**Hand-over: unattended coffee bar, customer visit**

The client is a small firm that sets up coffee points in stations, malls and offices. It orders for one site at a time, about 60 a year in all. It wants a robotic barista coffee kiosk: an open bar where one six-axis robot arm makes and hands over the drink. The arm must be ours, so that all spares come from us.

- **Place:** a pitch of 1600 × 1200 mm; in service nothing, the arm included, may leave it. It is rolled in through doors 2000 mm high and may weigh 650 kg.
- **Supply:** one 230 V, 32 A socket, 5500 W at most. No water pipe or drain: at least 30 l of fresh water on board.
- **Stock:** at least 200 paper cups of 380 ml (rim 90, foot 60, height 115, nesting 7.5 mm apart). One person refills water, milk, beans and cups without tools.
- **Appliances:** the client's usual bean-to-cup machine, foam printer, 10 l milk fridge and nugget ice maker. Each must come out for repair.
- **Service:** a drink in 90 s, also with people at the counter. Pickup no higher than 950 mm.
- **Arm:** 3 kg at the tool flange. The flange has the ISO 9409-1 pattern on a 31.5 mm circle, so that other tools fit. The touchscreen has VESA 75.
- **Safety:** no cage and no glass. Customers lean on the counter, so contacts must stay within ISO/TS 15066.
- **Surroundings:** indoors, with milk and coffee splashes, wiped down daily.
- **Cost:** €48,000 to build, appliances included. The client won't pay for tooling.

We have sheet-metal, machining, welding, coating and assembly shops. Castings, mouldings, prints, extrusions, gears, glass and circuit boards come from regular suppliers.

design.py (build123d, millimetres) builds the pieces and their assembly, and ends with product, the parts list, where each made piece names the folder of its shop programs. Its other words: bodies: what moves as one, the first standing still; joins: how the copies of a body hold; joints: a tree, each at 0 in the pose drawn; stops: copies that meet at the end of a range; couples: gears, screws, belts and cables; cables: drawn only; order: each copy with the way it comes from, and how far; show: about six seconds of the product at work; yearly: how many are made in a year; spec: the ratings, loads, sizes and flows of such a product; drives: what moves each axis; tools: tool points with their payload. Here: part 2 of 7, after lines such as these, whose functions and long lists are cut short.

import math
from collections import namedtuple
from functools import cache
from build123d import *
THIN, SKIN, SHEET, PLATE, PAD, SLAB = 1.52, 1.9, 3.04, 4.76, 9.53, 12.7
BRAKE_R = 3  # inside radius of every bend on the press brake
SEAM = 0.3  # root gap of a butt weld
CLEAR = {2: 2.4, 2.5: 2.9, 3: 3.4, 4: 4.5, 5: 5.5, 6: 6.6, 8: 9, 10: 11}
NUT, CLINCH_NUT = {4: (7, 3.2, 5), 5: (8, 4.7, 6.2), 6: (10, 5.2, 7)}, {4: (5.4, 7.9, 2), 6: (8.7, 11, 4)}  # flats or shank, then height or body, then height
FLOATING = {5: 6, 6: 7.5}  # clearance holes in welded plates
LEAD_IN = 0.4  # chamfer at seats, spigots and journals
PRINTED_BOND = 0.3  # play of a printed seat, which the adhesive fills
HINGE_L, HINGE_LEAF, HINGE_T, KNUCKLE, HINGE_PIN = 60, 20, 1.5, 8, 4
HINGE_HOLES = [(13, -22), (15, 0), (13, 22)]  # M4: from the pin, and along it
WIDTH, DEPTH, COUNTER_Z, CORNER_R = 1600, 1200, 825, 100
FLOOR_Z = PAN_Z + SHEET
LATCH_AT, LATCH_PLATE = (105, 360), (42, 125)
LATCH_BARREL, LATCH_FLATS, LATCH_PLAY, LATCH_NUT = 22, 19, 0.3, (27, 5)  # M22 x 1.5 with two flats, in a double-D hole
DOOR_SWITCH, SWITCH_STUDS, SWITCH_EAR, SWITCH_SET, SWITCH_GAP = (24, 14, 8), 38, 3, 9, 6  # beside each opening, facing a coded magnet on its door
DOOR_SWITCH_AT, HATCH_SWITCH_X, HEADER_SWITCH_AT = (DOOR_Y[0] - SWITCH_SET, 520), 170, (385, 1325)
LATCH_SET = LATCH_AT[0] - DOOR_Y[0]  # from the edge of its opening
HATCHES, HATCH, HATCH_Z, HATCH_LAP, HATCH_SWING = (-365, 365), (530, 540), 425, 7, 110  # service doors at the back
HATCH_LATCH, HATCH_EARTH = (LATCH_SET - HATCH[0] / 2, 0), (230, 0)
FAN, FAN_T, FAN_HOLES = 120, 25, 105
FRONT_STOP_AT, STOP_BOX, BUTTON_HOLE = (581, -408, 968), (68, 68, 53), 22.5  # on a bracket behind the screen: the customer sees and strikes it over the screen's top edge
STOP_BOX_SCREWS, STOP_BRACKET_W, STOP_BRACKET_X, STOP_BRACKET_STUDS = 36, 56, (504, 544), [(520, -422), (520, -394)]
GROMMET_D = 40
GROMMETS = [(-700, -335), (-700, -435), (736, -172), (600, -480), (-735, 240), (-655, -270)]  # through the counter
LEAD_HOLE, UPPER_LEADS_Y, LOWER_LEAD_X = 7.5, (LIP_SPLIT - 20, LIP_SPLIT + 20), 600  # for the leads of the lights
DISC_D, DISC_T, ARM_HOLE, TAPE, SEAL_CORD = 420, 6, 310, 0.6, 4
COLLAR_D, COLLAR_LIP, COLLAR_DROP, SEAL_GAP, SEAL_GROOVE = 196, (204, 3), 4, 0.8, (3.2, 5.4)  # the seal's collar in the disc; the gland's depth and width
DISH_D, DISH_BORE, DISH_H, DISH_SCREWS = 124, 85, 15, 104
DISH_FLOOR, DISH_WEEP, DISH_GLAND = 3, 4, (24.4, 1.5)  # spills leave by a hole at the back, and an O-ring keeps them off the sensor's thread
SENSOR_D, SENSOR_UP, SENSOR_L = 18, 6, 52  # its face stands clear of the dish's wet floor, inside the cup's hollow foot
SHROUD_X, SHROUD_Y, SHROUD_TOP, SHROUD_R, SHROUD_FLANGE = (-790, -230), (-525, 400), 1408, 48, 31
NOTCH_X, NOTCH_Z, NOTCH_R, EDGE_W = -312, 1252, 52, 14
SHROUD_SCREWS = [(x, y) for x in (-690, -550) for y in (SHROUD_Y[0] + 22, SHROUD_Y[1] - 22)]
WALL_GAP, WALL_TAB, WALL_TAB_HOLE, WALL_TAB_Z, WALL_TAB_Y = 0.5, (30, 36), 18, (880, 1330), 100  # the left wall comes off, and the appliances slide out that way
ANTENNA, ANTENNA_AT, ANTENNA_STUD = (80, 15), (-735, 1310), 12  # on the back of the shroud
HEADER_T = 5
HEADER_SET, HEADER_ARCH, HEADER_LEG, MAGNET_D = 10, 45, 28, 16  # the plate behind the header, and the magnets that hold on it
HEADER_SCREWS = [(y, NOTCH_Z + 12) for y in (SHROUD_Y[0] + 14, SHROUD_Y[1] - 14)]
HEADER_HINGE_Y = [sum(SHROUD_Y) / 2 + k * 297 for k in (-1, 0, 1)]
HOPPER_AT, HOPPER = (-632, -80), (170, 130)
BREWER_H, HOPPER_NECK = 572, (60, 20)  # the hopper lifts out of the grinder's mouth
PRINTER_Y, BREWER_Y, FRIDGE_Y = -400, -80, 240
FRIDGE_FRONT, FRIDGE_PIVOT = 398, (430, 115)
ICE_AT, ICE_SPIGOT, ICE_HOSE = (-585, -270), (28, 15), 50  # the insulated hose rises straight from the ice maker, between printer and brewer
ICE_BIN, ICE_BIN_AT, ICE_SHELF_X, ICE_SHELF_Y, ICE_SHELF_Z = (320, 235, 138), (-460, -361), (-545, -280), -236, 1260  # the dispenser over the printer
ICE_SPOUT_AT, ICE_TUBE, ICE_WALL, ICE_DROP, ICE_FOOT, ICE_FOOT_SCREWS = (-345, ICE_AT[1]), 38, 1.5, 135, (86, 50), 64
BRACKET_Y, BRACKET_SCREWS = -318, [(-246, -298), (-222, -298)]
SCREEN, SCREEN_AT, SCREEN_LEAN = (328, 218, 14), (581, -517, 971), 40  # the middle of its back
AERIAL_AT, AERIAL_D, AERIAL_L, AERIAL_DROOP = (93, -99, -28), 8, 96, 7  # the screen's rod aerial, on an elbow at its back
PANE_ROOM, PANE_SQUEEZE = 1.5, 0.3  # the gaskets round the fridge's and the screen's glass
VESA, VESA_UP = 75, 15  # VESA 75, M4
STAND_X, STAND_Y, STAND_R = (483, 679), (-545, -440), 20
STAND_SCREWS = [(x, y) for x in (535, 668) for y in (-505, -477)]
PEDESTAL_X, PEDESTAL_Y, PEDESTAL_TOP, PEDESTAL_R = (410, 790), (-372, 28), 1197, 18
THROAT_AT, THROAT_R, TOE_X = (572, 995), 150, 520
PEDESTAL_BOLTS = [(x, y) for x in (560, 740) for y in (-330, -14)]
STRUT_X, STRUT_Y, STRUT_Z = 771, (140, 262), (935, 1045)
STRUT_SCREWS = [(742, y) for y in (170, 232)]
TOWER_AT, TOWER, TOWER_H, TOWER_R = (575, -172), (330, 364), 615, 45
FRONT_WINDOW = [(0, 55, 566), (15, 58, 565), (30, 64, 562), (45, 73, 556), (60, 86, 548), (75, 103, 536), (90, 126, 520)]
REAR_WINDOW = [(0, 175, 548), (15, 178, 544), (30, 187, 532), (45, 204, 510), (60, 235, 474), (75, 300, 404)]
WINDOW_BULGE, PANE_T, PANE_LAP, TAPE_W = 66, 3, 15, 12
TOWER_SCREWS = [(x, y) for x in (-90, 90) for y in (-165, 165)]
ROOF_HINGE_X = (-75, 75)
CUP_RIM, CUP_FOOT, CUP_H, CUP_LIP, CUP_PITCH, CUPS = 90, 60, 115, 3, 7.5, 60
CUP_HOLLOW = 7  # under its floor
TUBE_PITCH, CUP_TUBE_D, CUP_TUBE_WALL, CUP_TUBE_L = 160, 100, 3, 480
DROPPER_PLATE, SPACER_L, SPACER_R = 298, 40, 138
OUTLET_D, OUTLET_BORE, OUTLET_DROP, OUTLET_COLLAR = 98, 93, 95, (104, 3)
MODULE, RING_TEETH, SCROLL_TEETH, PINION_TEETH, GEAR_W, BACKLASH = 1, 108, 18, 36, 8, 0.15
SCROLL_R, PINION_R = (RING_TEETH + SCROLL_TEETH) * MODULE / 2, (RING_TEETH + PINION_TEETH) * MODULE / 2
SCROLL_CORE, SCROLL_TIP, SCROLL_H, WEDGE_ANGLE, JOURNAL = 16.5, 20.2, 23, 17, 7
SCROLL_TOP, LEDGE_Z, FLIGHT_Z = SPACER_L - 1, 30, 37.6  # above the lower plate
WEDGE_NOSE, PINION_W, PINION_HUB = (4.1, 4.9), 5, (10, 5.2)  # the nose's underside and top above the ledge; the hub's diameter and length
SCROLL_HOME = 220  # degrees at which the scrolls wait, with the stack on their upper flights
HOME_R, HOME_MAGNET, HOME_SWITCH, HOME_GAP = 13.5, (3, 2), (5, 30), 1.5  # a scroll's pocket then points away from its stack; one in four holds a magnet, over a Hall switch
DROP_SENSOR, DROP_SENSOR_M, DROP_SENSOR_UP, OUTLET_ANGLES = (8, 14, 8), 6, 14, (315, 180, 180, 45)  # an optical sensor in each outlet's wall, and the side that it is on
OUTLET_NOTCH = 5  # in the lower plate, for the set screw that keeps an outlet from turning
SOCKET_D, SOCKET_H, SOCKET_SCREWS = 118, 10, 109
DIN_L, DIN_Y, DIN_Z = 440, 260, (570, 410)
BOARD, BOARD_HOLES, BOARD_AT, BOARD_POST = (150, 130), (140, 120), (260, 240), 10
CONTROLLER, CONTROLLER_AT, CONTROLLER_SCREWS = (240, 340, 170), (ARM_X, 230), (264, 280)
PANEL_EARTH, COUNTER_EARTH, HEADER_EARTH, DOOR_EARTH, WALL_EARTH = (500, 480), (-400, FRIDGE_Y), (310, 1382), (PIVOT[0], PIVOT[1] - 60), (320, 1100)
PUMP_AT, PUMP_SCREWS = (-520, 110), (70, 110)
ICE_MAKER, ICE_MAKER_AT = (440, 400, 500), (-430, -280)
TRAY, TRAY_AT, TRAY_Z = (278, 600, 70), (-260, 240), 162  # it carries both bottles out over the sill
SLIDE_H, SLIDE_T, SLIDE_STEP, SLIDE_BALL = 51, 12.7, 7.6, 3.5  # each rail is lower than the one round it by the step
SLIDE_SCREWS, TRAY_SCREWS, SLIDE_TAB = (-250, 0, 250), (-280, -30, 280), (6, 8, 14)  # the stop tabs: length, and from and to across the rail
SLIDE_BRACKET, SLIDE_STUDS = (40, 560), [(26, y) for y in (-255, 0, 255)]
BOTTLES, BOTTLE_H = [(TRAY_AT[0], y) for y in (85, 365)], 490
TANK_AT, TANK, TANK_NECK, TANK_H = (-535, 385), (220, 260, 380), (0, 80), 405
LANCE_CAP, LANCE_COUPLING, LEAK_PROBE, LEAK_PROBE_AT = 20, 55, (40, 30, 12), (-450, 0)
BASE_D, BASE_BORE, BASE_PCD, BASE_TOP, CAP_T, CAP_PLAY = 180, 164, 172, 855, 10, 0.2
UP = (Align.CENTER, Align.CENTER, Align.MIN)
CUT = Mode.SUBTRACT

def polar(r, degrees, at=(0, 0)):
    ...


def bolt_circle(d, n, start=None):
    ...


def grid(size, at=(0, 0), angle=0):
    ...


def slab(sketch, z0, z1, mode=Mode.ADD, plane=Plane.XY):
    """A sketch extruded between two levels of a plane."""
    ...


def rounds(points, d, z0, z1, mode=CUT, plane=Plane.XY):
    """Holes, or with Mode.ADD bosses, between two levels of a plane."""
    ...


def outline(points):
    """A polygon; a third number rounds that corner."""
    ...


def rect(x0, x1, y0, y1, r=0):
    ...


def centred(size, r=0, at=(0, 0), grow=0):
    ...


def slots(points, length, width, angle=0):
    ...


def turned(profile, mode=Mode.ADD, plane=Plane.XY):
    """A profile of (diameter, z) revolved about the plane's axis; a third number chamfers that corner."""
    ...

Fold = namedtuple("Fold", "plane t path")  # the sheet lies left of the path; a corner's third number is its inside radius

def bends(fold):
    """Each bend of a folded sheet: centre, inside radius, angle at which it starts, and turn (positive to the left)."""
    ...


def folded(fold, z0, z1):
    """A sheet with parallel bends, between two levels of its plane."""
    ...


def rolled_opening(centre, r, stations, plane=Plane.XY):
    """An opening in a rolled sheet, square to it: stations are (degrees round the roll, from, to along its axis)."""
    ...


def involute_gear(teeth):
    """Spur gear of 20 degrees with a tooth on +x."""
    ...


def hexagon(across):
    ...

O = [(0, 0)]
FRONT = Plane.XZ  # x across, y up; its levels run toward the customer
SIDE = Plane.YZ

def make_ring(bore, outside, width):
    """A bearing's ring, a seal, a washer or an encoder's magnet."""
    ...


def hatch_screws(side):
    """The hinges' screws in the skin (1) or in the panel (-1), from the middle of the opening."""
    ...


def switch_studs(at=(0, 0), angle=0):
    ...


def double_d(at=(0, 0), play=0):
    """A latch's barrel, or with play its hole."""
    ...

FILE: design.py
def make_door_stop():
    with BuildPart() as p:
        slab(rect(-20, 0, -25, 25, 3), 0, PLATE)
    return p.part


# ISO 7379 shoulder screw
PIVOT_D = 8  # shoulder diameter, h8
PIVOT_L = 10  # shoulder length, +0.25 / 0
PIVOT_M = 6  # thread, major diameter
PIVOT_PITCH = 1  # thread pitch
PIVOT_B = 11  # thread length below the shoulder, neck included
PIVOT_NECK = 4.58  # neck diameter between thread and shoulder
PIVOT_NECKW = 2.6  # neck length, without thread
PIVOT_RELIEF = 2  # grinding relief under the head, where the shoulder doesn't guide
PIVOT_HEAD = 13  # head diameter
PIVOT_K = 5.5  # head height
PIVOT_HEX = 4  # hexagon socket, across flats
PIVOT_SOCKET = 3.3  # socket depth


@cache
def make_pivot_screw():
    down = (Align.CENTER, Align.CENTER, Align.MAX)
    with BuildPart() as screw:
        with Locations((0, 0, PIVOT_L + PIVOT_K)):
            Cylinder(PIVOT_HEAD / 2, PIVOT_K, align=down)
        chamfer(screw.edges().group_by(Axis.Z)[-1], 0.04 * PIVOT_HEAD)
        with BuildSketch(Plane.XY.offset(PIVOT_L + PIVOT_K)):
            RegularPolygon(PIVOT_HEX / 2, 6, major_radius=False)
        extrude(amount=-PIVOT_SOCKET, mode=Mode.SUBTRACT)
        with Locations((0, 0, PIVOT_L)):
            Cylinder(0.47 * PIVOT_D, PIVOT_RELIEF, align=down)
        with Locations((0, 0, PIVOT_L - PIVOT_RELIEF)):
            Cylinder(PIVOT_D / 2, PIVOT_L - PIVOT_RELIEF, align=down)  # the ground shoulder
        chamfer(screw.edges().group_by(Axis.Z)[0], 0.03 * PIVOT_D)
        Cylinder(PIVOT_NECK / 2, PIVOT_NECKW, align=down)
        with Locations((0, 0, -PIVOT_NECKW)):
            Cylinder(PIVOT_M / 2, PIVOT_B - PIVOT_NECKW, align=down)  # the thread, at its major diameter
        chamfer(screw.edges().group_by(Axis.Z)[0], 0.6 * PIVOT_PITCH)
    return screw.part


@cache
def make_latch_body():
    with BuildPart() as p:
        slab(centred(LATCH_PLATE, 5), 0, 4)
        slab(centred(LATCH_PLATE, 9, grow=-5), 2, 4, CUT)
        slab(double_d(), -12, 0)
        rounds(O, 10.2, -12, 4)
    return p.part


@cache
def make_latch_knob():
    with BuildPart() as p:
        turned([(0, -12.1), (10, -12.1), (10, 2.1), (22, 2.1), (22, 6), (0, 6)])
        slab(centred((6, 28), 2), 6, 12)
        slab(centred((7, 7)), -14.8, -12.1)
        rounds(O, 4, -15, -6)
    return p.part


@cache
def make_latch_cam(grip):
    reach = LATCH_SET + 12
    with BuildPart() as p:
        slab(outline([(10, -15), (10, -12.1), (-30, -12.1), (-45, -grip), (-reach, -grip), (-reach, -grip - 3), (-46, -grip - 3), (-31, -15)]), -9, 9, plane=FRONT)
        slab(centred((7.1, 7.1)), -15, -12, CUT)
    return p.part


@cache
def make_service_panel():
    """Hinged at +x; the right-hand one hangs the other way up."""
    with BuildPart() as p:
        slab(centred(HATCH, 5, grow=HATCH_LAP), 0, SKIN)
        rounds(hatch_screws(-1), CLINCH_NUT[4][0], 0, SKIN)
        slab(double_d(HATCH_LATCH, LATCH_PLAY), 0, SKIN, CUT)
        rounds([HATCH_EARTH], 5, 0, SKIN)
        slab(slots([(x, side * (134 + 16 * k)) for x in (-140, 0, 140) for side in (-1, 1) for k in range(7)], 110, 6), 0, SKIN, CUT)  # the fans' air comes in here
    return p.part


@cache
def make_door_switch():
    with BuildPart() as p:
        slab(centred(DOOR_SWITCH, 1), 0, DOOR_SWITCH[2])
        slab(slots(O, SWITCH_STUDS + 12, 12), 0, SWITCH_EAR)
        rounds(switch_studs(), CLEAR[4], 0, SWITCH_EAR)
    return p.part


@cache
def make_door_magnet():
    with BuildPart() as p:
        slab(centred(DOOR_SWITCH, 1), 0, DOOR_SWITCH[2])
    return p.part


def make_lit_disc():
    with BuildPart() as p:
        Cylinder(DISC_D / 2, DISC_T, align=UP)
        Hole(COLLAR_D / 2 + 0.15)
    return p.part


SEAL_GLAND = (BASE_D + 2 * SEAL_GROOVE[0], (DISC_T - SEAL_GROOVE[1]) / 2, (DISC_T + SEAL_GROOVE[1]) / 2)  # diameter, from, to


def make_seal_collar():
    """Cemented into the lit disc. Only the soft seal in its groove touches the arm's base, so that no load goes round the force sensor."""
    bore, (lip, high) = BASE_D + 2 * SEAL_GAP, COLLAR_LIP
    with BuildPart() as p:
        turned([(bore, -COLLAR_DROP, LEAD_IN), (COLLAR_D, -COLLAR_DROP, LEAD_IN), (COLLAR_D, DISC_T), (lip, DISC_T), (lip, DISC_T + high, 1.5), (bore, DISC_T + high, LEAD_IN)])
        rounds(O, *SEAL_GLAND)
    return p.part


@cache
def make_o_ring(bore, cord):
    with BuildPart() as p:
        Torus((bore + cord) / 2, cord / 2)
    return p.part


@cache
def make_pickup_dish():
    bore, (gland, deep) = SENSOR_D + 0.5, DISH_GLAND
    with BuildPart() as p:
        turned([(bore, deep), (gland, deep), (gland, 0), (DISH_D, 0, 1), (DISH_D, DISH_H, 3), (DISH_BORE, DISH_H, 2), (DISH_BORE, DISH_FLOOR), (bore, DISH_FLOOR)])
        rounds(bolt_circle(DISH_SCREWS, 2, 0), 4, 0, 11.5)
        rounds([(0, DISH_FLOOR + DISH_WEEP / 2 + 0.3)], DISH_WEEP, -DISH_D, 0, plane=FRONT)
    return p.part


@cache
def make_cup_sensor():
    with BuildPart() as p:
        turned([(0, SENSOR_UP), (SENSOR_D, SENSOR_UP), (SENSOR_D, 7 - SENSOR_L), (7, -SENSOR_L), (0, -SENSOR_L)])
        slab(hexagon(24), -SHEET - 4, -SHEET)
    return p.part


# ================================================================ shroud, appliances and screen
SHROUD = Fold(SIDE, SKIN, [(SHROUD_Y[1] - SHROUD_FLANGE, COUNTER_Z), (SHROUD_Y[1], COUNTER_Z, BRAKE_R), (SHROUD_Y[1], SHROUD_TOP, SHROUD_R - SKIN),
                           (SHROUD_Y[0], SHROUD_TOP, SHROUD_R - SKIN), (SHROUD_Y[0], COUNTER_Z, BRAKE_R), (SHROUD_Y[0] + SHROUD_FLANGE, COUNTER_Z)])
SHROUD_EDGE = Fold(FRONT, SKIN, [(NOTCH_X, COUNTER_Z + 6), (NOTCH_X, NOTCH_Z, NOTCH_R), (SHROUD_X[1] - HEADER_SET - SKIN, NOTCH_Z)])
HEADER_PIN = (SHROUD_X[1] - KNUCKLE / 2, SHROUD_TOP - SKIN - KNUCKLE / 2)


def shroud_section(bottom, inset):
    y0, y1, top = SHROUD_Y[0] + inset, SHROUD_Y[1] - inset, SHROUD_TOP - inset
    return outline([(y0, bottom, 4), (y1, bottom, 4), (y1, top, SHROUD_R - inset), (y0, top, SHROUD_R - inset)])


def make_shroud():
    front, rear = ((y, SHROUD_TOP - SHROUD_R) for y in (SHROUD_Y[0] + SHROUD_R, SHROUD_Y[1] - SHROUD_R))
    with BuildPart() as p:
        folded(SHROUD, *SHROUD_X)
        slab(outline([(NOTCH_X, 0), (0, 0), (0, NOTCH_Z), (NOTCH_X, NOTCH_Z, NOTCH_R)]), -DEPTH, DEPTH, CUT, FRONT)
        slab(centred(HOPPER, 30, HOPPER_AT, 12), NOTCH_Z, SHROUD_TOP, CUT)
        rounds(SHROUD_SCREWS, FLOATING[6], COUNTER_Z, COUNTER_Z + SKIN)
        rounds([ANTENNA_AT], ANTENNA_STUD + 0.5, -DEPTH, 0, plane=FRONT)
        slab(outline([front, rear, polar(2 * SHROUD_R, 60, rear), polar(2 * SHROUD_R, 120, front)]), SHROUD_X[1] - KNUCKLE - SKIN, 0, CUT, SIDE)  # the raised header stops on this edge
        rounds([(HEADER_PIN[0] - a, y + b) for y in HEADER_HINGE_Y for a, b in HINGE_HOLES], 4, NOTCH_Z, SHROUD_TOP)
    return p.part


@cache
def make_shroud_edge():
    with BuildPart() as p:
        folded(SHROUD_EDGE, -EDGE_W, 0)
    return p.part


WALL_TABS = [*(((y + side * SKIN, z), 90 - 90 * side) for y, side in zip(SHROUD_Y, (1, -1)) for z in WALL_TAB_Z), ((WALL_TAB_Y, SHROUD_TOP - SKIN), -90)]  # root, and the way it points
WALL_SCREWS = [polar(WALL_TAB_HOLE, a, at) for at, a in WALL_TABS]


def make_shroud_wall():
    with BuildPart() as p:
        slab(shroud_section(COUNTER_Z + SKIN + WALL_GAP, SKIN + WALL_GAP), 0, SKIN)
        slab(slots([(y, 1180 + 18 * k) for y in (BREWER_Y - 70, BREWER_Y + 70, FRIDGE_Y) for k in range(8)], 110, 6), 0, SKIN, CUT)  # vents
        rounds(WALL_SCREWS, CLEAR[5], 0, SKIN)
        rounds([WALL_EARTH], 5, 0, SKIN)
    return p.part


@cache
def make_wall_tab():
    deep, half = WALL_TAB[0], WALL_TAB[1] / 2
    with BuildPart() as p:
        slab(outline([(0, -half), (deep, -half, 5), (deep, half, 5), (0, half)]), 0, PLATE)
        rounds([(WALL_TAB_HOLE, 0)], 4, 0, PLATE)
    return p.part


def make_antenna():
    d, high = ANTENNA
    with BuildPart() as p:
        turned([(0, -14), (ANTENNA_STUD, -14), (ANTENNA_STUD, 0), (d, 0), (d, high, 6), (0, high)])
    return p.part


def make_header_plate():
    """An arch that stiffens the shroud's mouth, clear of the fridge's door."""
    under = SHROUD_TOP - SKIN
    with BuildPart() as p:
        slab(shroud_section(NOTCH_Z, SKIN), -SKIN, 0)
        slab(rect(SHROUD_Y[0] + HEADER_LEG, SHROUD_Y[1] - HEADER_LEG, COUNTER_Z, SHROUD_TOP - HEADER_ARCH, 20), -SKIN, 0, CUT)
        for y in HEADER_HINGE_Y:
            slab(centred((HINGE_L, KNUCKLE + 2 * HINGE_LEAF), 1, (y, under), 2), -SKIN, 0, CUT)
        rounds([HEADER_EARTH], 5, -SKIN, 0)
        rounds(switch_studs(HEADER_SWITCH_AT, 90), 4, -SKIN, 0)
    return p.part


def make_header():
    """A flap that swings up to free the fridge's door and the brewer's display."""
    with BuildPart() as p:
        slab(shroud_section(NOTCH_Z, 0), 0, HEADER_T)
        rounds(HEADER_SCREWS + [(y + b, HEADER_PIN[1] - a) for y in HEADER_HINGE_Y for a, b in HINGE_HOLES], 5, 0, HEADER_T)  # wide, so that the acrylic can grow
    return p.part


def make_hopper_surround():
    with BuildPart() as p:
        slab(centred(HOPPER, 10, grow=52), 0, DISC_T)
        slab(centred(HOPPER, 30, grow=8), 0, DISC_T, CUT)
    return p.part


PRINTER_BRACKET = Fold(SIDE, SHEET, [(BRACKET_Y, COUNTER_Z + 102), (BRACKET_Y, COUNTER_Z, BRAKE_R), (BRACKET_Y + 32, COUNTER_Z)])


def make_hopper_tape():
    with BuildPart() as p:
        slab(centred(HOPPER, 10, grow=50) - centred(HOPPER, 10, grow=30), 0, TAPE)
    return p.part


def make_printer_bracket():
    with BuildPart() as p:
        folded(PRINTER_BRACKET, -420, -208)
        slab(rect(-WIDTH, -292, 0, COUNTER_Z + 50, 3), -DEPTH, DEPTH, CUT, FRONT)
        rounds(BRACKET_SCREWS, 5, COUNTER_Z, COUNTER_Z + SHEET)
    return p.part


ICE_SHELF = Fold(SIDE, SKIN, [(SHROUD_Y[0] + SKIN, ICE_SHELF_Z), (ICE_SHELF_Y, ICE_SHELF_Z, BRAKE_R), (ICE_SHELF_Y, SHROUD_TOP - SKIN)])
ICE_SCREWS, ICE_BIN_SCREWS = [polar(ICE_FOOT_SCREWS / 2, a, ICE_SPOUT_AT) for a in (0, 180)], [(ICE_SHELF_X[0] + 25, ICE_AT[1])]


def in_bin(points):
    return [(x - ICE_BIN_AT[0], y - ICE_BIN_AT[1]) for x, y in points]


def make_ice_shelf():
    with BuildPart() as p:
        folded(ICE_SHELF, *ICE_SHELF_X)
        rounds([ICE_SPOUT_AT], ICE_TUBE + 2, ICE_SHELF_Z, ICE_SHELF_Z + SKIN)
        rounds(ICE_SCREWS + ICE_BIN_SCREWS, CLEAR[4], ICE_SHELF_Z, ICE_SHELF_Z + SKIN)
    return p.part


def make_ice_dispenser():
    """The ice maker keeps its bin full; its auger and shutter let a portion fall into the spout."""
    with BuildPart() as p:
        slab(centred(ICE_BIN, 10), 0, ICE_BIN[2])
        slab(centred(ICE_BIN, 10) - centred(ICE_BIN, 10, grow=-1), ICE_BIN[2] - 21, ICE_BIN[2] - 20, CUT)  # the lid's seam
        rounds(in_bin([ICE_AT]), ICE_SPIGOT[0], -ICE_SPIGOT[1], 0, Mode.ADD)
        rounds(in_bin([ICE_SPOUT_AT]), ICE_TUBE + 0.5, 0, 20)
        rounds(in_bin(ICE_SCREWS + ICE_BIN_SCREWS), 4, 0, 12)
    return p.part


def make_ice_spout():
    return make_ring(ICE_TUBE - 2 * ICE_WALL, ICE_TUBE, ICE_DROP + 15)


def make_ice_spout_foot():
    with BuildPart() as p:
        slab(centred(ICE_FOOT, 8), 0, SHEET)
        rounds(O, ICE_TUBE + 0.2, 0, SHEET)
        rounds(bolt_circle(ICE_FOOT_SCREWS, 2, 0), CLEAR[4], 0, SHEET)
    return p.part


# Appliances stand on z = 0 with their backs on x = 0, and face +x; their drawers and the cup lift are drawn fixed
def make_printer_body():
    with BuildPart() as p:
        slab(rect(0, 365, -92, 80, 6), 0, 46)
        slab(rect(0, 365, -92, 80, 6) - rect(1, 364, -91, 79, 5), 28, 29.5, CUT)
        slab(rect(330, 365, -80, 24), 0, 7, CUT)  # grip under the front
        slab(rect(0, 180, -84, 80, 10), 46, 310)
        slab(rect(0, 364, 310, 424, 14), -100, 84, plane=FRONT)
        rounds([(265, 0)], 100, 46, 92, Mode.ADD)  # cup lift
        rounds([(265, 0)], 108, 250, 310, Mode.ADD)  # fluted print head
        rounds([polar(55, a, (265, 0)) for a in range(0, 360, 12)], 6, 250, 310)
    return p.part


def make_printer_front():
    with BuildPart() as p:
        slab(rect(180, 204, -84, 80, 6), 46, 310)
        rounds([(265, 0)], 140, 92, 250)
    return p.part


def make_printer_display():
    with BuildPart() as p:
        slab(rect(-80, 96, 316, 420, 8), 364, 367, plane=SIDE)
    return p.part


def make_brewer_body():
    with BuildPart() as p:
        slab(rect(0, 370, -150, 150, 12), 0, BREWER_H)
        slab(rect(340, 450, -125, 125, 8), 0, 88)  # grounds drawer
        slab(rect(-110, 110, 130, 310), 362, 370, CUT, SIDE)
        slab(rect(420, 495, -38, 38, 8), 305, 343)  # coffee and milk spout
        slab(rect(340, 430, -60, 60), 325, 343)
        rounds([(465, -10), (465, 10)], 9, 295, 305, Mode.ADD)
        rounds([(138, 0)], HOPPER_NECK[0] + 0.4, BREWER_H - HOPPER_NECK[1] - 1, BREWER_H)
    return p.part


def make_bean_hopper():
    with BuildPart() as p:
        slab(centred(HOPPER, 30), 0, 34)
        rounds(O, HOPPER_NECK[0], -HOPPER_NECK[1], 0, Mode.ADD)
        slab(centred(HOPPER, 30, grow=5), 34, 46)  # lid and grip
        slab(centred((60, 24), 8, (12, 0)), 46, 51)
    return p.part


def make_brewer_head():
    with BuildPart() as p:
        slab(rect(-135, 150, 343, BREWER_H, 10), 370, 516, plane=SIDE)
    return p.part


def make_brewer_display():
    with BuildPart() as p:
        slab(rect(-129, 144, 354, 560, 6), 516, 519, plane=SIDE)
    return p.part


def make_brewer_tray():
    with BuildPart() as p:
        slab(rect(370, 545, -140, 140, 10), 88, 125)
        slab(slots([(455, y) for y in range(-112, 113, 16)], 140, 6), 120, 125, CUT)
        slab(rect(-110, 110, 130, 310), 362, 365, plane=SIDE)  # splash plate, its seam and its trim
        slab(rect(-110, 110, 237, 240), 363.5, 365, CUT, SIDE)
        for side in (-1, 1):
            slab(centred((3, 8), at=(371.5, side * 115)), 125, 340)
        slab(outline([(362, 130), (370, 130), (370, 120), (374, 120), (374, 133), (362, 133)]), -110, 110, plane=FRONT)
    return p.part


def fridge_opening(inset=0):
    return rect(-78 + inset, 78 - inset, 84 + inset, 385 - inset, 8 - inset)


def screen_opening(inset=0):
    return centred((273 - 2 * inset, 169 - 2 * inset), at=(-8, 2))


def make_fridge_body():
    x, y = FRIDGE_PIVOT
    with BuildPart() as p:
        slab(rect(0, FRIDGE_FRONT, -125, 125, 6), 14, 470)
        rounds(grid((340, 190), (205, 0)), 26, 0, 14, Mode.ADD)
        slab(rect(-95, 95, 84, 430, 8), 245, FRIDGE_FRONT, CUT, SIDE)
        for leaf, pin in (((10.8, 13.8), (12, 26)), ((470.2, 473.2), (458, 472))):  # the door's pivots
            slab(rect(370, x + 8, y - 12, y + 8, 3), *leaf)
            slab(rect(372, 392, y - 10, y + 6), *pin)
            rounds([FRIDGE_PIVOT], 6, *pin, Mode.ADD)
        slab(rect(x - 16, x - 7.5, y - 8, y), 13, 18)  # and its stop
    return p.part


def make_fridge_door():
    x, y = FRIDGE_PIVOT
    with BuildPart() as p:
        slab(rect(FRIDGE_FRONT + 4, 440, -125, 125, 6), 18.5, 470)
        slab(rect(-114, 114, 30, 460, 6), FRIDGE_FRONT, FRIDGE_FRONT + 4, plane=SIDE)  # magnetic gasket
        rounds([FRIDGE_PIVOT], 14, 14, 19, Mode.ADD)
        slab(rect(x, x + 4, y, y + 10), 14, 19)
        slab(fridge_opening(), FRIDGE_FRONT, 440, CUT, SIDE)
        for ends in ((14, 27), (457, 470)):
            rounds([FRIDGE_PIVOT], 6.1, *ends)
    return p.part


def make_fridge_window():
    with BuildPart() as p:
        slab(fridge_opening(PANE_ROOM), 434, 439, plane=SIDE)
    return p.part


def make_fridge_gasket():
    with BuildPart() as p:
        slab(fridge_opening() - fridge_opening(PANE_ROOM + 5), 433, 440, plane=SIDE)
        slab(fridge_opening(PANE_ROOM + PANE_SQUEEZE), 434, 439, CUT, SIDE)
    return p.part


def make_milk_carton():
    with BuildPart() as p:
        slab(outline([(-35, 0), (35, 0), (35, 185), (0, 210), (-35, 185)]), -35, 35, plane=FRONT)
    return p.part


def make_screen_case():
    with BuildPart() as p:
        slab(centred(SCREEN, 10), 0, SCREEN[2])
        chamfer(p.faces().sort_by(Axis.Z)[0].edges(), 5)
        slab(screen_opening(), SCREEN[2] - 2, SCREEN[2], CUT)
        rounds(grid((VESA, VESA), (0, VESA_UP)), 4, 0, 7)
        rounds([AERIAL_AT[:2]], AERIAL_D + 1, AERIAL_AT[2] - 6, 0, Mode.ADD)
        turned([(0, 0), (AERIAL_D - 2, 0), (AERIAL_D, 20), (AERIAL_D, AERIAL_L, 2), (0, AERIAL_L)], plane=Plane(AERIAL_AT, z_dir=polar(1, -AERIAL_DROOP)))
    return p.part

def make_screen_panel():
    with BuildPart() as p:
        slab(screen_opening(PANE_ROOM), SCREEN[2] - 1, SCREEN[2])
    return p.part


def make_screen_gasket():
    with BuildPart() as p:
        slab(screen_opening() - screen_opening(PANE_ROOM + 5), SCREEN[2] - 2, SCREEN[2])
        slab(screen_opening(PANE_ROOM + PANE_SQUEEZE), SCREEN[2] - 1 + PANE_SQUEEZE, SCREEN[2], CUT)
    return p.part


STAND_KNEE = polar((STAND_Y[0] - SCREEN_AT[1]) / math.sin(math.radians(SCREEN_LEAN)), 90 - SCREEN_LEAN, SCREEN_AT[1:])
SCREEN_STAND = Fold(SIDE, SHEET, [polar(70, 90 - SCREEN_LEAN, SCREEN_AT[1:]), (*STAND_KNEE, BRAKE_R), (STAND_Y[0], COUNTER_Z, STAND_R + 5), (STAND_Y[1], COUNTER_Z)])
SCREEN_PLACE = Pos(*SCREEN_AT) * Rot(90 - SCREEN_LEAN, 0, 0)


def make_screen_stand():
    with BuildPart() as p:
        folded(SCREEN_STAND, *STAND_X)
        rounds(STAND_SCREWS, 5, COUNTER_Z, COUNTER_Z + SHEET)
        rounds([GROMMETS[3]], GROMMET_D + 10, COUNTER_Z, COUNTER_Z + SHEET)
        rounds(grid((VESA, VESA), (0, VESA_UP)), CLEAR[4], -SHEET - 1, 1, plane=Plane(SCREEN_PLACE))
    return p.part


STOP_BRACKET = Fold(FRONT, SHEET, [(STOP_BRACKET_X[0], COUNTER_Z), (STOP_BRACKET_X[1], COUNTER_Z, BRAKE_R), (STOP_BRACKET_X[1], FRONT_STOP_AT[2] - SHEET, BRAKE_R),
                                   (FRONT_STOP_AT[0] + STOP_BOX[0] / 2, FRONT_STOP_AT[2] - SHEET)])
STOP_BOX_HOLES = bolt_circle(STOP_BOX_SCREWS, 2)


def make_stop_bracket():
    with BuildPart() as p:
        folded(STOP_BRACKET, -FRONT_STOP_AT[1] - STOP_BRACKET_W / 2, -FRONT_STOP_AT[1] + STOP_BRACKET_W / 2)
        rounds(STOP_BRACKET_STUDS, 5, COUNTER_Z, COUNTER_Z + SHEET)
        rounds(STOP_BOX_HOLES, CLEAR[4], -SHEET, 0, plane=Plane(Pos(*FRONT_STOP_AT)))
    return p.part


def make_stop_box():
    with BuildPart() as p:
        slab(centred(STOP_BOX, 6), 0, STOP_BOX[2])
        chamfer(p.faces().sort_by(Axis.Z)[-1].edges(), 2)
        rounds(O, 22, STOP_BOX[2] - 16, STOP_BOX[2])
        rounds(STOP_BOX_HOLES, 4, 0, 9)
    return p.part


# ================================================================ pedestal, tower and cup droppers
def closed_wall(x, y, r, t):
    """A wall round a rectangle, with its seam at the back."""
    middle = x[1] - 2 * r
    return Fold(Plane.XY, t, [(middle - SEAM / 2, y[1]), (x[0], y[1], r - t), (x[0], y[0], r - t), (x[1], y[0], r - t), (x[1], y[1], r - t), (middle + SEAM / 2, y[1])])


PEDESTAL_WALL = closed_wall(PEDESTAL_X, PEDESTAL_Y, PEDESTAL_R, SKIN)
THROAT_Z = (THROAT_AT[1] - THROAT_R, THROAT_AT[1] + THROAT_R)
THROAT_X, THROAT_BEND = THROAT_AT[0] + THROAT_R, THROAT_R - 3
THROAT = Fold(FRONT, SKIN, [(PEDESTAL_X[0], THROAT_Z[1]), (THROAT_X, THROAT_Z[1], THROAT_BEND), (THROAT_X, THROAT_Z[0], THROAT_BEND), (TOE_X, THROAT_Z[0], BRAKE_R), (TOE_X, COUNTER_Z)])
STRUT = Fold(FRONT, SHEET, [(STRUT_X - 45, COUNTER_Z), (STRUT_X, COUNTER_Z, BRAKE_R), (STRUT_X, STRUT_Z[1])])
LEFT_TOWER_SHELL, RIGHT_TOWER_SHELL = (Fold(Plane.XY, SKIN, [(0, -y), (x, -y, TOWER_R - SKIN), (x, y, TOWER_R - SKIN), (0, y)]) for x, y in grid(TOWER)[::3])
TOWER_PLACE = Pos(*TOWER_AT, PEDESTAL_TOP)
ROOF_PIN = (TOWER[1] / 2 - SKIN - KNUCKLE / 2, TOWER_H - SKIN - KNUCKLE / 2)
STACKS = [(polar(TUBE_PITCH / math.sqrt(2), 225 + a), a) for a in range(0, 360, 90)]  # middle, and the way to its motor
STACK_AT = [at for at, _ in STACKS]
MOTOR_AT = [polar(PINION_R, a, at) for at, a in STACKS]
SCROLL_AT = [polar(SCROLL_R, a + 45 + b, at) for at, a in STACKS for b in range(0, 360, 90)]
GEARMOTOR_HOLES = [polar(8.5, a + b, m) for m, (_, a) in zip(MOTOR_AT, STACKS) for b in (90, 270)]
SOCKET_HOLES = [polar(SOCKET_SCREWS / 2, a + b, at) for at, a in STACKS for b in (0, 180)]
SPACER_AT = bolt_circle(2 * SPACER_R, 4, 0)
HOME_AT = [polar(SCROLL_R + HOME_R, a + 45, at) for at, a in STACKS]
HOME_POCKET, HOME_Z = polar(HOME_R, SCROLL_HOME - 180), OUTLET_COLLAR[1] + GEAR_W + 0.5
DROP_SENSOR_Z = DROP_SENSOR_UP - OUTLET_DROP - PLATE
THROAT_LEADS = [(TOWER_AT[0] - 15, TOWER_AT[1] + side * 40) for side in (-1, 1)]  # for the leads of the outlets' sensors


def pedestal_inside():
    return rect(PEDESTAL_X[0] + SKIN, PEDESTAL_X[1] - SKIN, PEDESTAL_Y[0] + SKIN, PEDESTAL_Y[1] - SKIN, PEDESTAL_R - SKIN)


def make_pedestal_wall():
    with BuildPart() as p:
        folded(PEDESTAL_WALL, COUNTER_Z, PEDESTAL_TOP)
        slab(outline([(0, THROAT_Z[1]), *THROAT.path[1:3], (TOE_X, THROAT_Z[0], BRAKE_R + SKIN), (TOE_X, 0), (0, 0)]), -DEPTH, DEPTH, CUT, FRONT)
    return p.part


def make_pedestal_throat():
    centre, hole = bends(THROAT)[0][0], OUTLET_D / 2 + 3
    with BuildPart() as p:
        folded(THROAT, -PEDESTAL_Y[1], -PEDESTAL_Y[0])
        slab(pedestal_inside(), COUNTER_Z, PEDESTAL_TOP, Mode.INTERSECT)
        rounds(THROAT_LEADS, LEAD_HOLE, THROAT_AT[1], PEDESTAL_TOP)
        for x, y in ((TOWER_AT[0] + a, TOWER_AT[1] + b) for a, b in STACK_AT):
            if x < centre[0]:
                rounds([(x, y)], 2 * hole, THROAT_AT[1], PEDESTAL_TOP)
            else:
                rim = [polar(hole + 3, a) for a in range(160, 19, -20)]
                rolled_opening(centre, THROAT_BEND, [(math.degrees(math.acos((x + a - centre[0]) / (THROAT_BEND + 1))), -y - b, -y + b) for a, b in rim], FRONT)
    return p.part


def make_pedestal_deck():
    with BuildPart() as p:
        slab(Pos(-TOWER_AT[0], -TOWER_AT[1]) * pedestal_inside(), -PLATE, 0)
        slab(centred((250, 250), 20), -PLATE, 0, CUT)
        rounds(STACK_AT, OUTLET_D + 8, -PLATE, 0)
        rounds(SPACER_AT + TOWER_SCREWS, 4, -PLATE, 0)
    return p.part


def make_pedestal_foot():
    with BuildPart() as p:
        slab(pedestal_inside() & rect(TOE_X + 12, WIDTH, -DEPTH, DEPTH), 0, PAD)
        rounds(PEDESTAL_BOLTS, 6, 0, PAD)
        rounds(GROMMETS[2:3], GROMMET_D + 7, 0, PAD)
    return p.part


def make_pedestal_strut():
    heel = COUNTER_Z + 16
    with BuildPart() as p:
        folded(STRUT, -STRUT_Y[1], -PEDESTAL_Y[1])
        slab(outline([(STRUT_Y[0], 0), (STRUT_Y[1], 0), (STRUT_Y[1], heel), (PEDESTAL_Y[1], STRUT_Z[1]), (PEDESTAL_Y[1], STRUT_Z[0]), (STRUT_Y[0], heel)]), 0, WIDTH, Mode.INTERSECT, SIDE)
        rounds(STRUT_SCREWS, 5, COUNTER_Z, COUNTER_Z + SHEET)
    return p.part


def tower_half(fold, side):
    x, y = (size / 2 - TOWER_R for size in TOWER)
    _, low, high = FRONT_WINDOW[-1]
    with BuildSketch() as cheek:
        with BuildLine():
            Spline((-y, low), (WINDOW_BULGE - y, (low + high) / 2), (-y, high), tangents=((0.45, 1), (-0.6, 1)))
            Line((-y, high), (-y, low))
        make_face()
    with BuildPart() as p:
        folded(fold, 0, TOWER_H - SKIN)
        rounds([(middle + b, ROOF_PIN[1] - a) for middle in ROOF_HINGE_X for a, b in HINGE_HOLES], 4, -DEPTH, 0, plane=FRONT)
        slab(rect(-x, x, *FRONT_WINDOW[0][1:]), 0, DEPTH, CUT, FRONT)
        slab(rect(-x, x, *REAR_WINDOW[0][1:]), -DEPTH, 0, CUT, FRONT)
        slab(cheek.sketch, -WIDTH, WIDTH, CUT, SIDE)
        rolled_opening((side * x, -y), TOWER_R, [(270 + side * a, lo, hi) for a, lo, hi in FRONT_WINDOW])
        rolled_opening((side * x, y), TOWER_R, [(90 - side * a, lo, hi) for a, lo, hi in REAR_WINDOW])
    return p.part


def make_left_tower_shell():
    return tower_half(LEFT_TOWER_SHELL, -1)


def make_right_tower_shell():
    return tower_half(RIGHT_TOWER_SHELL, 1)


def behind_front(inset, t):
    """A layer inside the tower's front and its two corners."""
    x, y, r = TOWER[0] / 2 - inset, TOWER[1] / 2 - inset, TOWER_R - inset - t
    end = TOWER_R - TOWER[1] / 2 + WINDOW_BULGE + PANE_LAP
    return Fold(Plane.XY, t, [(-x, end), (-x, -y, r), (x, -y, r), (x, end)])


TOWER_WINDOW, PANE_Z = behind_front(SKIN + TAPE, PANE_T), (FRONT_WINDOW[0][1] - PANE_LAP, FRONT_WINDOW[0][2] + PANE_LAP)


def make_tower_window():
    with BuildPart() as p:
        folded(TOWER_WINDOW, *PANE_Z)
    return p.part


@cache
def make_window_tape():
    with BuildPart() as p:
        folded(behind_front(SKIN, TAPE), 0, TAPE_W)
    return p.part


def make_tower_roof():
    """A lid that swings up for loading cups, until its rear edge stands on the wall."""
    with BuildPart() as p:
        slab(centred(TOWER, TOWER_R) - rect(-WIDTH, WIDTH, ROOF_PIN[0] - KNUCKLE / 2, DEPTH), -SKIN, 0)
        rounds([(middle + b, ROOF_PIN[0] - a) for middle in ROOF_HINGE_X for a, b in HINGE_HOLES], 4, -SKIN, 0)
    return p.part


@cache
def make_tower_foot():
    inner, wall = DROPPER_PLATE / 2 + 3, TOWER[1] / 2 - SKIN
    with BuildPart() as p:
        slab(outline([(-110, inner, 4), (110, inner, 4), (110, wall), (-110, wall)]), 0, SHEET)
        rounds(TOWER_SCREWS[1::2], CLEAR[5], 0, SHEET)
    return p.part


def dropper_plate(opening, holes, shafts):
    slab(centred((DROPPER_PLATE, DROPPER_PLATE), 25), 0, PLATE)
    rounds(STACK_AT, opening, 0, PLATE)
    rounds(SCROLL_AT, JOURNAL, 0, PLATE)
    rounds(SPACER_AT, CLEAR[4], 0, PLATE)
    rounds(holes, CLEAR[3], 0, PLATE)
    rounds(O + shafts, LEAD_HOLE, 0, PLATE)  # the middle one passes the lead of the tower's light


def make_dropper_base():
    with BuildPart() as p:
        dropper_plate(OUTLET_D + 0.2, GEARMOTOR_HOLES, MOTOR_AT)
        rounds(HOME_AT, HOME_SWITCH[0], 0, PLATE)
        rounds([polar(OUTLET_D / 2 + 1, a, at) for at, a in zip(STACK_AT, OUTLET_ANGLES)], OUTLET_NOTCH, 0, PLATE)
    return p.part


def make_dropper_top():
    with BuildPart() as p:
        dropper_plate(OUTLET_BORE, SOCKET_HOLES, [])
    return p.part


@cache
def make_cup_outlet():
    collar, top = OUTLET_COLLAR, OUTLET_COLLAR[1] + GEAR_W
    with BuildPart() as p:
        turned([(OUTLET_BORE, -OUTLET_DROP - PLATE), (OUTLET_D, -OUTLET_DROP - PLATE, 0.8), (OUTLET_D, 0), (collar[0], 0), collar, (OUTLET_D, collar[1]), (OUTLET_D, top, LEAD_IN), (OUTLET_BORE, top, 1)])
        rounds([(0, DROP_SENSOR_Z)], DROP_SENSOR_M, 0, OUTLET_D, plane=SIDE)
        rounds([(0, -PLATE / 2)], 3, 0, OUTLET_D, plane=SIDE)
    return p.part


DROP_SENSOR_NOSE = (OUTLET_D - OUTLET_BORE) / 2


@cache
def make_drop_sensor():
    """Its lens is flush with the outlet's bore, just under the lowest cup: a falling cup gives a pulse, a hung one a steady signal."""
    with BuildPart() as p:
        rounds(O, DROP_SENSOR_M, -DROP_SENSOR_NOSE, 4, Mode.ADD)
        slab(hexagon(10), 0, 2.5)
        slab(centred(DROP_SENSOR, 2), 4, 4 + DROP_SENSOR[2])
    return p.part


@cache
def make_home_switch():
    (d, length), face = HOME_SWITCH, HOME_Z - HOME_GAP
    with BuildPart() as p:
        rounds(O, d, face - length, face, Mode.ADD)
        slab(hexagon(7), -PLATE - 2.5, -PLATE)
    return p.part


@cache
def make_ring_gear():
    with BuildPart() as p:
        slab(involute_gear(RING_TEETH), 0, GEAR_W)
        rounds(O, OUTLET_D + 0.2, 0, GEAR_W)
    return p.part


PINION_SCREW_Z = GEAR_W - PINION_W - PINION_HUB[1] / 2


@cache
def make_dropper_pinion():
    """A set screw in the hub bears on the shaft's flat."""
    under = GEAR_W - PINION_W
    with BuildPart() as p:
        slab(involute_gear(PINION_TEETH), under, GEAR_W)
        rounds(O, PINION_HUB[0], under - PINION_HUB[1], under, Mode.ADD)
        rounds(O, 4, -GEAR_W, GEAR_W)
        rounds([(0, PINION_SCREW_Z)], 3, 0, PINION_HUB[0], plane=SIDE)
    return p.part


def d_shaft(d):
    with BuildSketch() as s:
        Circle(d / 2)
        with Locations((d - 0.5, 0)):
            Rectangle(d, d, mode=CUT)
    return s.sketch


def scroll_flight(stations):
    """A flight round the scroll's core: (degrees, underside, top)."""
    add(Solid.make_loft([Wire.make_polygon([(*polar(r, a), z) for r, z in ((SCROLL_CORE - 1, lo), (SCROLL_TIP, lo), (SCROLL_TIP, hi), (SCROLL_CORE - 1, hi))]) for a, lo, hi in stations]))


@cache
def make_scroll():
    """In one turn the stack drops onto the ledge; the wedge's sharp nose then enters close above the lowest rim, takes the stack and pushes that cup off."""
    low, (tip, nose) = OUTLET_COLLAR[1], (LEDGE_Z + h for h in WEDGE_NOSE)
    fall = lambda a: math.radians(a) * SCROLL_TIP * math.tan(math.radians(WEDGE_ANGLE))
    with BuildPart() as p:
        turned([(0, -PLATE), (JOURNAL - 0.3, -PLATE, 0.8), (JOURNAL - 0.3, 0), (12, 0), (12, HOME_Z), (26, HOME_Z), (2 * SCROLL_CORE, SCROLL_TOP - SCROLL_H),
                (2 * SCROLL_CORE, SCROLL_TOP), (27, SCROLL_TOP), (27, 18), (12, 18), (12, SPACER_L - 0.4), (JOURNAL - 0.3, SPACER_L - 0.4), (JOURNAL - 0.3, SPACER_L + 4, 0.8), (0, SPACER_L + 4)])
        slab(involute_gear(SCROLL_TEETH), low, HOME_Z)
        rounds([HOME_POCKET], HOME_MAGNET[0] + 2.6, HOME_Z, 17, Mode.ADD)
        rounds([HOME_POCKET], HOME_MAGNET[0] + PRINTED_BOND, HOME_Z, HOME_Z + HOME_MAGNET[1])
        scroll_flight([(a, LEDGE_Z - 2.5, LEDGE_Z) for a in range(-80, 31, 22)])
        scroll_flight([(50 + 10 * k, tip, nose + (FLIGHT_Z - nose) * k / 3) for k in range(4)])
        scroll_flight([(a, tip - fall(a - 80), FLIGHT_Z) for a in range(80, 191, 22)])
        scroll_flight([(a, FLIGHT_Z - 3, FLIGHT_Z) for a in range(190, 291, 20)])
    return p.part


@cache
def make_gearmotor():
    with BuildPart() as p:
        turned([(0, 0), (25, 0), (25, -21), (24.4, -21), (24.4, -39), (22, -39), (22, -46), (0, -46)])
        rounds(O, 7, 0, 2.5, Mode.ADD)
        rounds(O, 4.1, -8, 2.5)
        rounds(bolt_circle(17, 2, 90), 3, -6, 0)
    return p.part


@cache
def make_gearmotor_shaft():
    with BuildPart() as p:
        rounds(O, 4, -8, 5, Mode.ADD)
        slab(d_shaft(4), 5, 15)
    return p.part


@cache
def make_tube_socket():
    with BuildPart() as p:
        turned([(OUTLET_BORE, 0), (SOCKET_D, 0), (SOCKET_D, SOCKET_H, 1), (CUP_TUBE_D + 0.2, SOCKET_H, 0.8), (CUP_TUBE_D + 0.2, 2), (OUTLET_BORE, 2)])
        rounds(bolt_circle(SOCKET_SCREWS, 2, 0), 3, 0, SOCKET_H)
    return p.part


def make_cup_tube():
    return make_ring(CUP_TUBE_D - 2 * CUP_TUBE_WALL, CUP_TUBE_D, CUP_TUBE_L)


@cache
def make_cups(count):
    """Nested paper cups; the underside of the lowest rim lies on z = 0."""
    neck, foot, top = CUP_RIM - 2 * CUP_LIP, CUP_LIP - CUP_H, (count - 1) * CUP_PITCH + CUP_LIP
    rims = [q for z in (k * CUP_PITCH for k in range(count)) for q in ((neck, z), (CUP_RIM, z), (CUP_RIM, z + CUP_LIP), (neck - 1.2, z + CUP_LIP))]
    with BuildPart() as p:
        turned([(0, foot + CUP_HOLLOW), (CUP_FOOT - 2, foot + CUP_HOLLOW), (CUP_FOOT - 2, foot), (CUP_FOOT, foot), *rims, (CUP_FOOT + 0.3, top - CUP_H + CUP_PITCH), (0, top - CUP_H + CUP_PITCH)])
    return p.part


# ================================================================ electrics and water
@cache
def make_din_rail():
    """Top-hat rail 35 x 7.5, EN 60715."""
    half = [(13.5, 0), (13.5, 6.5), (17.5, 6.5), (17.5, 7.5), (12.5, 7.5), (12.5, 1)]
    with BuildPart() as p:
        slab(outline(half + [(-y, z) for y, z in half[::-1]]), -DIN_L / 2, DIN_L / 2, plane=SIDE)
        rounds([(side * (DIN_L / 2 - 10), 0) for side in (-1, 1)], CLEAR[4], 0, 1)
    return p.part


@cache
def make_rail_device(width, height, depth, toggle=False):
    """A case that clips on the rail, with terminal steps above and below."""
    step = height / 2 - 18
    with BuildPart() as p:
        slab(outline([(-height / 2, 3), (height / 2, 3), (height / 2, depth - 20), (step, depth - 20), (step, depth), (-step, depth), (-step, depth - 20), (-height / 2, depth - 20)]), -width / 2, width / 2, plane=SIDE)
        slab(outline([(side * y, z) for side in (-1, 1) for y, z in [(18.5, 2), (17, 5.8), (17, 6.45), (17.5, 6.45), (17.5, 7.5)][::side]]), -width, width, CUT, SIDE)
        poles = max(1, min(int(width // 17), 4))
        rounds([((k + 0.5) * width / poles - width / 2, side * (step + 9)) for k in range(poles) for side in (-1, 1)], min(7, width / 2), depth - 25, depth)
        if toggle:
            slab(centred((width - 6, 8)), depth, depth + 9)
    return p.part


def make_io_board():
    with BuildPart() as p:
        slab(centred(BOARD), 0, 1.6)
        rounds(grid(BOARD_HOLES), 3.2, 0, 1.6)
    return p.part


@cache
def make_fan():
    # frame and rotor are drawn as one
    with BuildPart() as p:
        slab(centred((FAN, FAN), 6), 0, FAN_T)
        rounds(O, FAN - 5, 0, FAN_T)
        rounds(O, 42, 0, FAN_T - 1, Mode.ADD)
        for a in (0, 90):
            slab(Rot(0, 0, a) * centred((FAN - 2, 5)), 0, 3)
        with PolarLocations(37, 7):
            with Locations((0, 0, 14)):
                Box(36, 24, 1.5, rotation=(35, 0, 0))
        rounds(grid((FAN_HOLES, FAN_HOLES)), CLEAR[4], 0, FAN_T)
    return p.part


def make_arm_controller():
    with BuildPart() as p:
        slab(centred(CONTROLLER, 4), 0, CONTROLLER[2])
        slab(centred(CONTROLLER_SCREWS, 2, grow=9), 0, 3)
        rounds(grid(CONTROLLER_SCREWS), CLEAR[5], 0, 3)
        slab(slots([(y, 90) for y in range(-120, 121, 20)], 100, 6, 90), CONTROLLER[0] / 2 - 2, CONTROLLER[0] / 2, CUT, SIDE)
    return p.part


def make_panel_head(d, high, neck):
    """The outer part of a stop button, an isolator or a gland, with its threaded neck."""
    with BuildPart() as p:
        turned([(0, -14), (neck, -14), (neck, 0), (neck + 8, 0), (neck + 8, high / 2), (d, high / 2), (d, high, 3), (0, high)])
        if neck > 22:
            rounds(O, 14, -14, high)  # drawn tight on the flex
    return p.part


@cache
def make_panel_back(size, deep, neck, panel=SKIN):
    """Its contact block or lock nut."""
    with BuildPart() as p:
        slab(centred((size, size), 4) if deep > 14 else hexagon(size), -panel - deep, -panel)
        rounds(O, neck, -16, 0)
    return p.part


SLIDE_Z = TRAY_Z + SLIDE_H / 2
SLIDE_ANGLE = Fold(FRONT, SHEET, [(-SHEET, TRAY_Z + SLIDE_H), (-SHEET, FLOOR_Z, BRAKE_R + 1), (SLIDE_BRACKET[0], FLOOR_Z)])
BOTTLE_TRAY = Fold(FRONT, SKIN, [(-TRAY[0] / 2, TRAY[2]), (-TRAY[0] / 2, 0, BRAKE_R), (TRAY[0] / 2, 0, BRAKE_R), (TRAY[0] / 2, TRAY[2])])


@cache
def make_slide_bracket():
    with BuildPart() as p:
        folded(SLIDE_ANGLE, -SLIDE_BRACKET[1] / 2, SLIDE_BRACKET[1] / 2)
        rounds(SLIDE_STUDS, FLOATING[5], FLOOR_Z, FLOOR_Z + SHEET)
        rounds([(y, SLIDE_Z) for y in SLIDE_SCREWS], 4, -SHEET, 0, plane=SIDE)
    return p.part


@cache
def make_slide_rail(k):
    """The fixed (0), middle (1) or moving (2) rail of a slide along x, with its back on z = 0; the rows of balls are drawn as bars on the middle one."""
    half, ends, (tab, *across) = (SLIDE_H - k * SLIDE_STEP) / 2, (-TRAY[1] / 2, TRAY[1] / 2), SLIDE_TAB
    low, high = ((0, 11), (4.2, 11.5), (6.2, SLIDE_T))[k]
    balls = [(side * (SLIDE_H - (row + 0.5) * SLIDE_STEP - THIN) / 2, 8.5) for side in (-1, 1) for row in (0, 1)]
    with BuildPart() as p:
        slab(rect(-half, half, low, high), *ends, plane=SIDE)
        if k < 2:
            slab(rect(THIN - half, half - THIN, low + THIN, high), *ends, CUT, SIDE)
            slab(rect(2 * tab, 3 * tab, *across), low, low + 3.9)
            slab(rect(ends[0] + k * tab, ends[0] + (k + 1) * tab, *across), 1.9 * k, 3.9 + k)
        else:
            slab(rect(ends[0] + 2 * tab, 3 * tab, across[0] - 0.5, across[1] + 0.5), low, low + 2.2, CUT)
            rounds([(x, 0) for x in TRAY_SCREWS], 4, low, high)
        rounds(balls, SLIDE_BALL + 0.1 * (k != 1), *ends, Mode.ADD if k == 1 else CUT, SIDE)
        rounds([(x, 0) for x in SLIDE_SCREWS], 10 if k else CLEAR[4], low, high)
    return p.part


def make_bottle_tray():
    with BuildPart() as p:
        folded(BOTTLE_TRAY, -TRAY[1] / 2, TRAY[1] / 2)
        rounds([(y, SLIDE_H / 2) for y in TRAY_SCREWS], CLEAR[4], -TRAY[0], TRAY[0], plane=SIDE)
    return p.part


@cache
def make_tray_end():
    half = TRAY[0] / 2 - SKIN
    with BuildPart() as p:
        slab(rect(-half, half, SKIN, TRAY[2], BRAKE_R + 1), -SKIN / 2, SKIN / 2)
        slab(slots([(0, 40)], 110, 28), -SKIN, SKIN, CUT)  # grip
    return p.part


@cache
def make_water_bottle():
    # bottle and water are drawn as one
    with BuildPart() as p:
        ribs = [q for z in (110, 250) for q in ((270, z), (258, z + 8), (258, z + 22), (270, z + 30))]
        turned([(0, 0), (270, 0, 15), *ribs, (270, 370), (200, 410), (56, 435), (56, BOTTLE_H), (44, BOTTLE_H), (44, 5), (0, 5)])
    return p.part


def make_waste_tank():
    top = TANK[2]
    with BuildPart() as p:
        slab(centred(TANK, 30), 0, top)
        fillet(p.faces().sort_by(Axis.Z)[-1].edges(), 15)
        rounds([TANK_NECK], 56, top, TANK_H, Mode.ADD)
        slab(rect(-100, 40, top - 30, top + 50, 20) - rect(-82, 22, top - 30, top + 32, 10), -12, 12, plane=SIDE)  # handle
        slab(centred(TANK, 30, grow=-3), 3, top - 15, CUT)
        rounds([TANK_NECK], 44, top - 15, TANK_H)
    return p.part


@cache
def make_lance(length, coupling=0):
    """A push-in cap with hose ports, or with a coupling at its side, and a stem with a float switch at its end."""
    with BuildPart() as p:
        turned([(0, -length), (12, -length), (12, 10 - length), (28, 10 - length, 2), (28, 35 - length, 2), (12, 35 - length), (12, -15), (43.6, -15, 1), (43.6, 0), (60, 0), (60, LANCE_CAP, 2), (0, LANCE_CAP)])
        if coupling:
            rounds([(0, LANCE_CAP / 2)], 15, -coupling, 0, Mode.ADD, SIDE)
    return p.part


def make_leak_probe():
    with BuildPart() as p:
        slab(centred(LEAK_PROBE, 4), 0, LEAK_PROBE[2])
    return p.part


def make_ice_maker():
    """Its condenser draws from the bay and blows toward the fans in the left skin."""
    half = ICE_MAKER[0] / 2
    with BuildPart() as p:
        slab(centred(ICE_MAKER, 10), 20, ICE_MAKER[2])
        rounds(grid((380, 330)), 40, 0, 20, Mode.ADD)
        for x in (-half, half - 3):
            slab(slots([(0, z) for z in range(120, 280, 20)], 280, 8), x, x + 3, CUT, SIDE)
        rounds([(ICE_AT[0] - ICE_MAKER_AT[0], ICE_AT[1] - ICE_MAKER_AT[1])], ICE_SPIGOT[0], ICE_MAKER[2], ICE_MAKER[2] + ICE_SPIGOT[1], Mode.ADD)
    return p.part


def make_pump_set():
    """Diaphragm pump, filter cartridge and rinse valve on one foot."""
    with BuildPart() as p:
        slab(centred((200, 130), 6), 0, 3)
        slab(rect(-95, 5, -30, 30), 3, 20)
        rounds([(0, 50)], 76, -100, 10, Mode.ADD, SIDE)
        rounds([(58, 0)], 80, 3, 290, Mode.ADD)
        slab(centred((36, 30), 3, (-60, 0)), 80, 130)
        rounds(grid(PUMP_SCREWS), CLEAR[5], 0, 3)
    return p.part


# ================================================================ arm: bought drive parts
def input_end(unit):
    return unit.out + 1 - unit.length


@cache
def make_reducer_housing(unit):
    """Its flange seats on z = 0; the output looks up."""
    with BuildPart() as p:
        turned([(unit.shaft + 0.9, -unit.depth), (unit.body, -unit.depth, 0.8), (unit.body, 0), (unit.od, 0), (unit.od, unit.flange), (unit.body, unit.flange),
                (unit.body, unit.out - 3, 0.8), (unit.out_d + 0.9, unit.out - 3), (unit.out_d + 0.9, 2), (unit.shaft + 0.9, 2)])
        rounds(bolt_circle(unit.pcd, unit.screws), unit.m + 0.5, 0, unit.flange)
    return p.part


@cache
def make_reducer_output(unit):
    with BuildPart() as p:
        turned([(unit.shaft + 0.9, 2.3), (unit.out_d, 2.3), (unit.out_d, unit.out, 0.5), (unit.shaft + 0.9, unit.out)])
        rounds(bolt_circle(unit.out_pcd, unit.out_n), unit.out_m, unit.out - 6, unit.out)
    return p.part
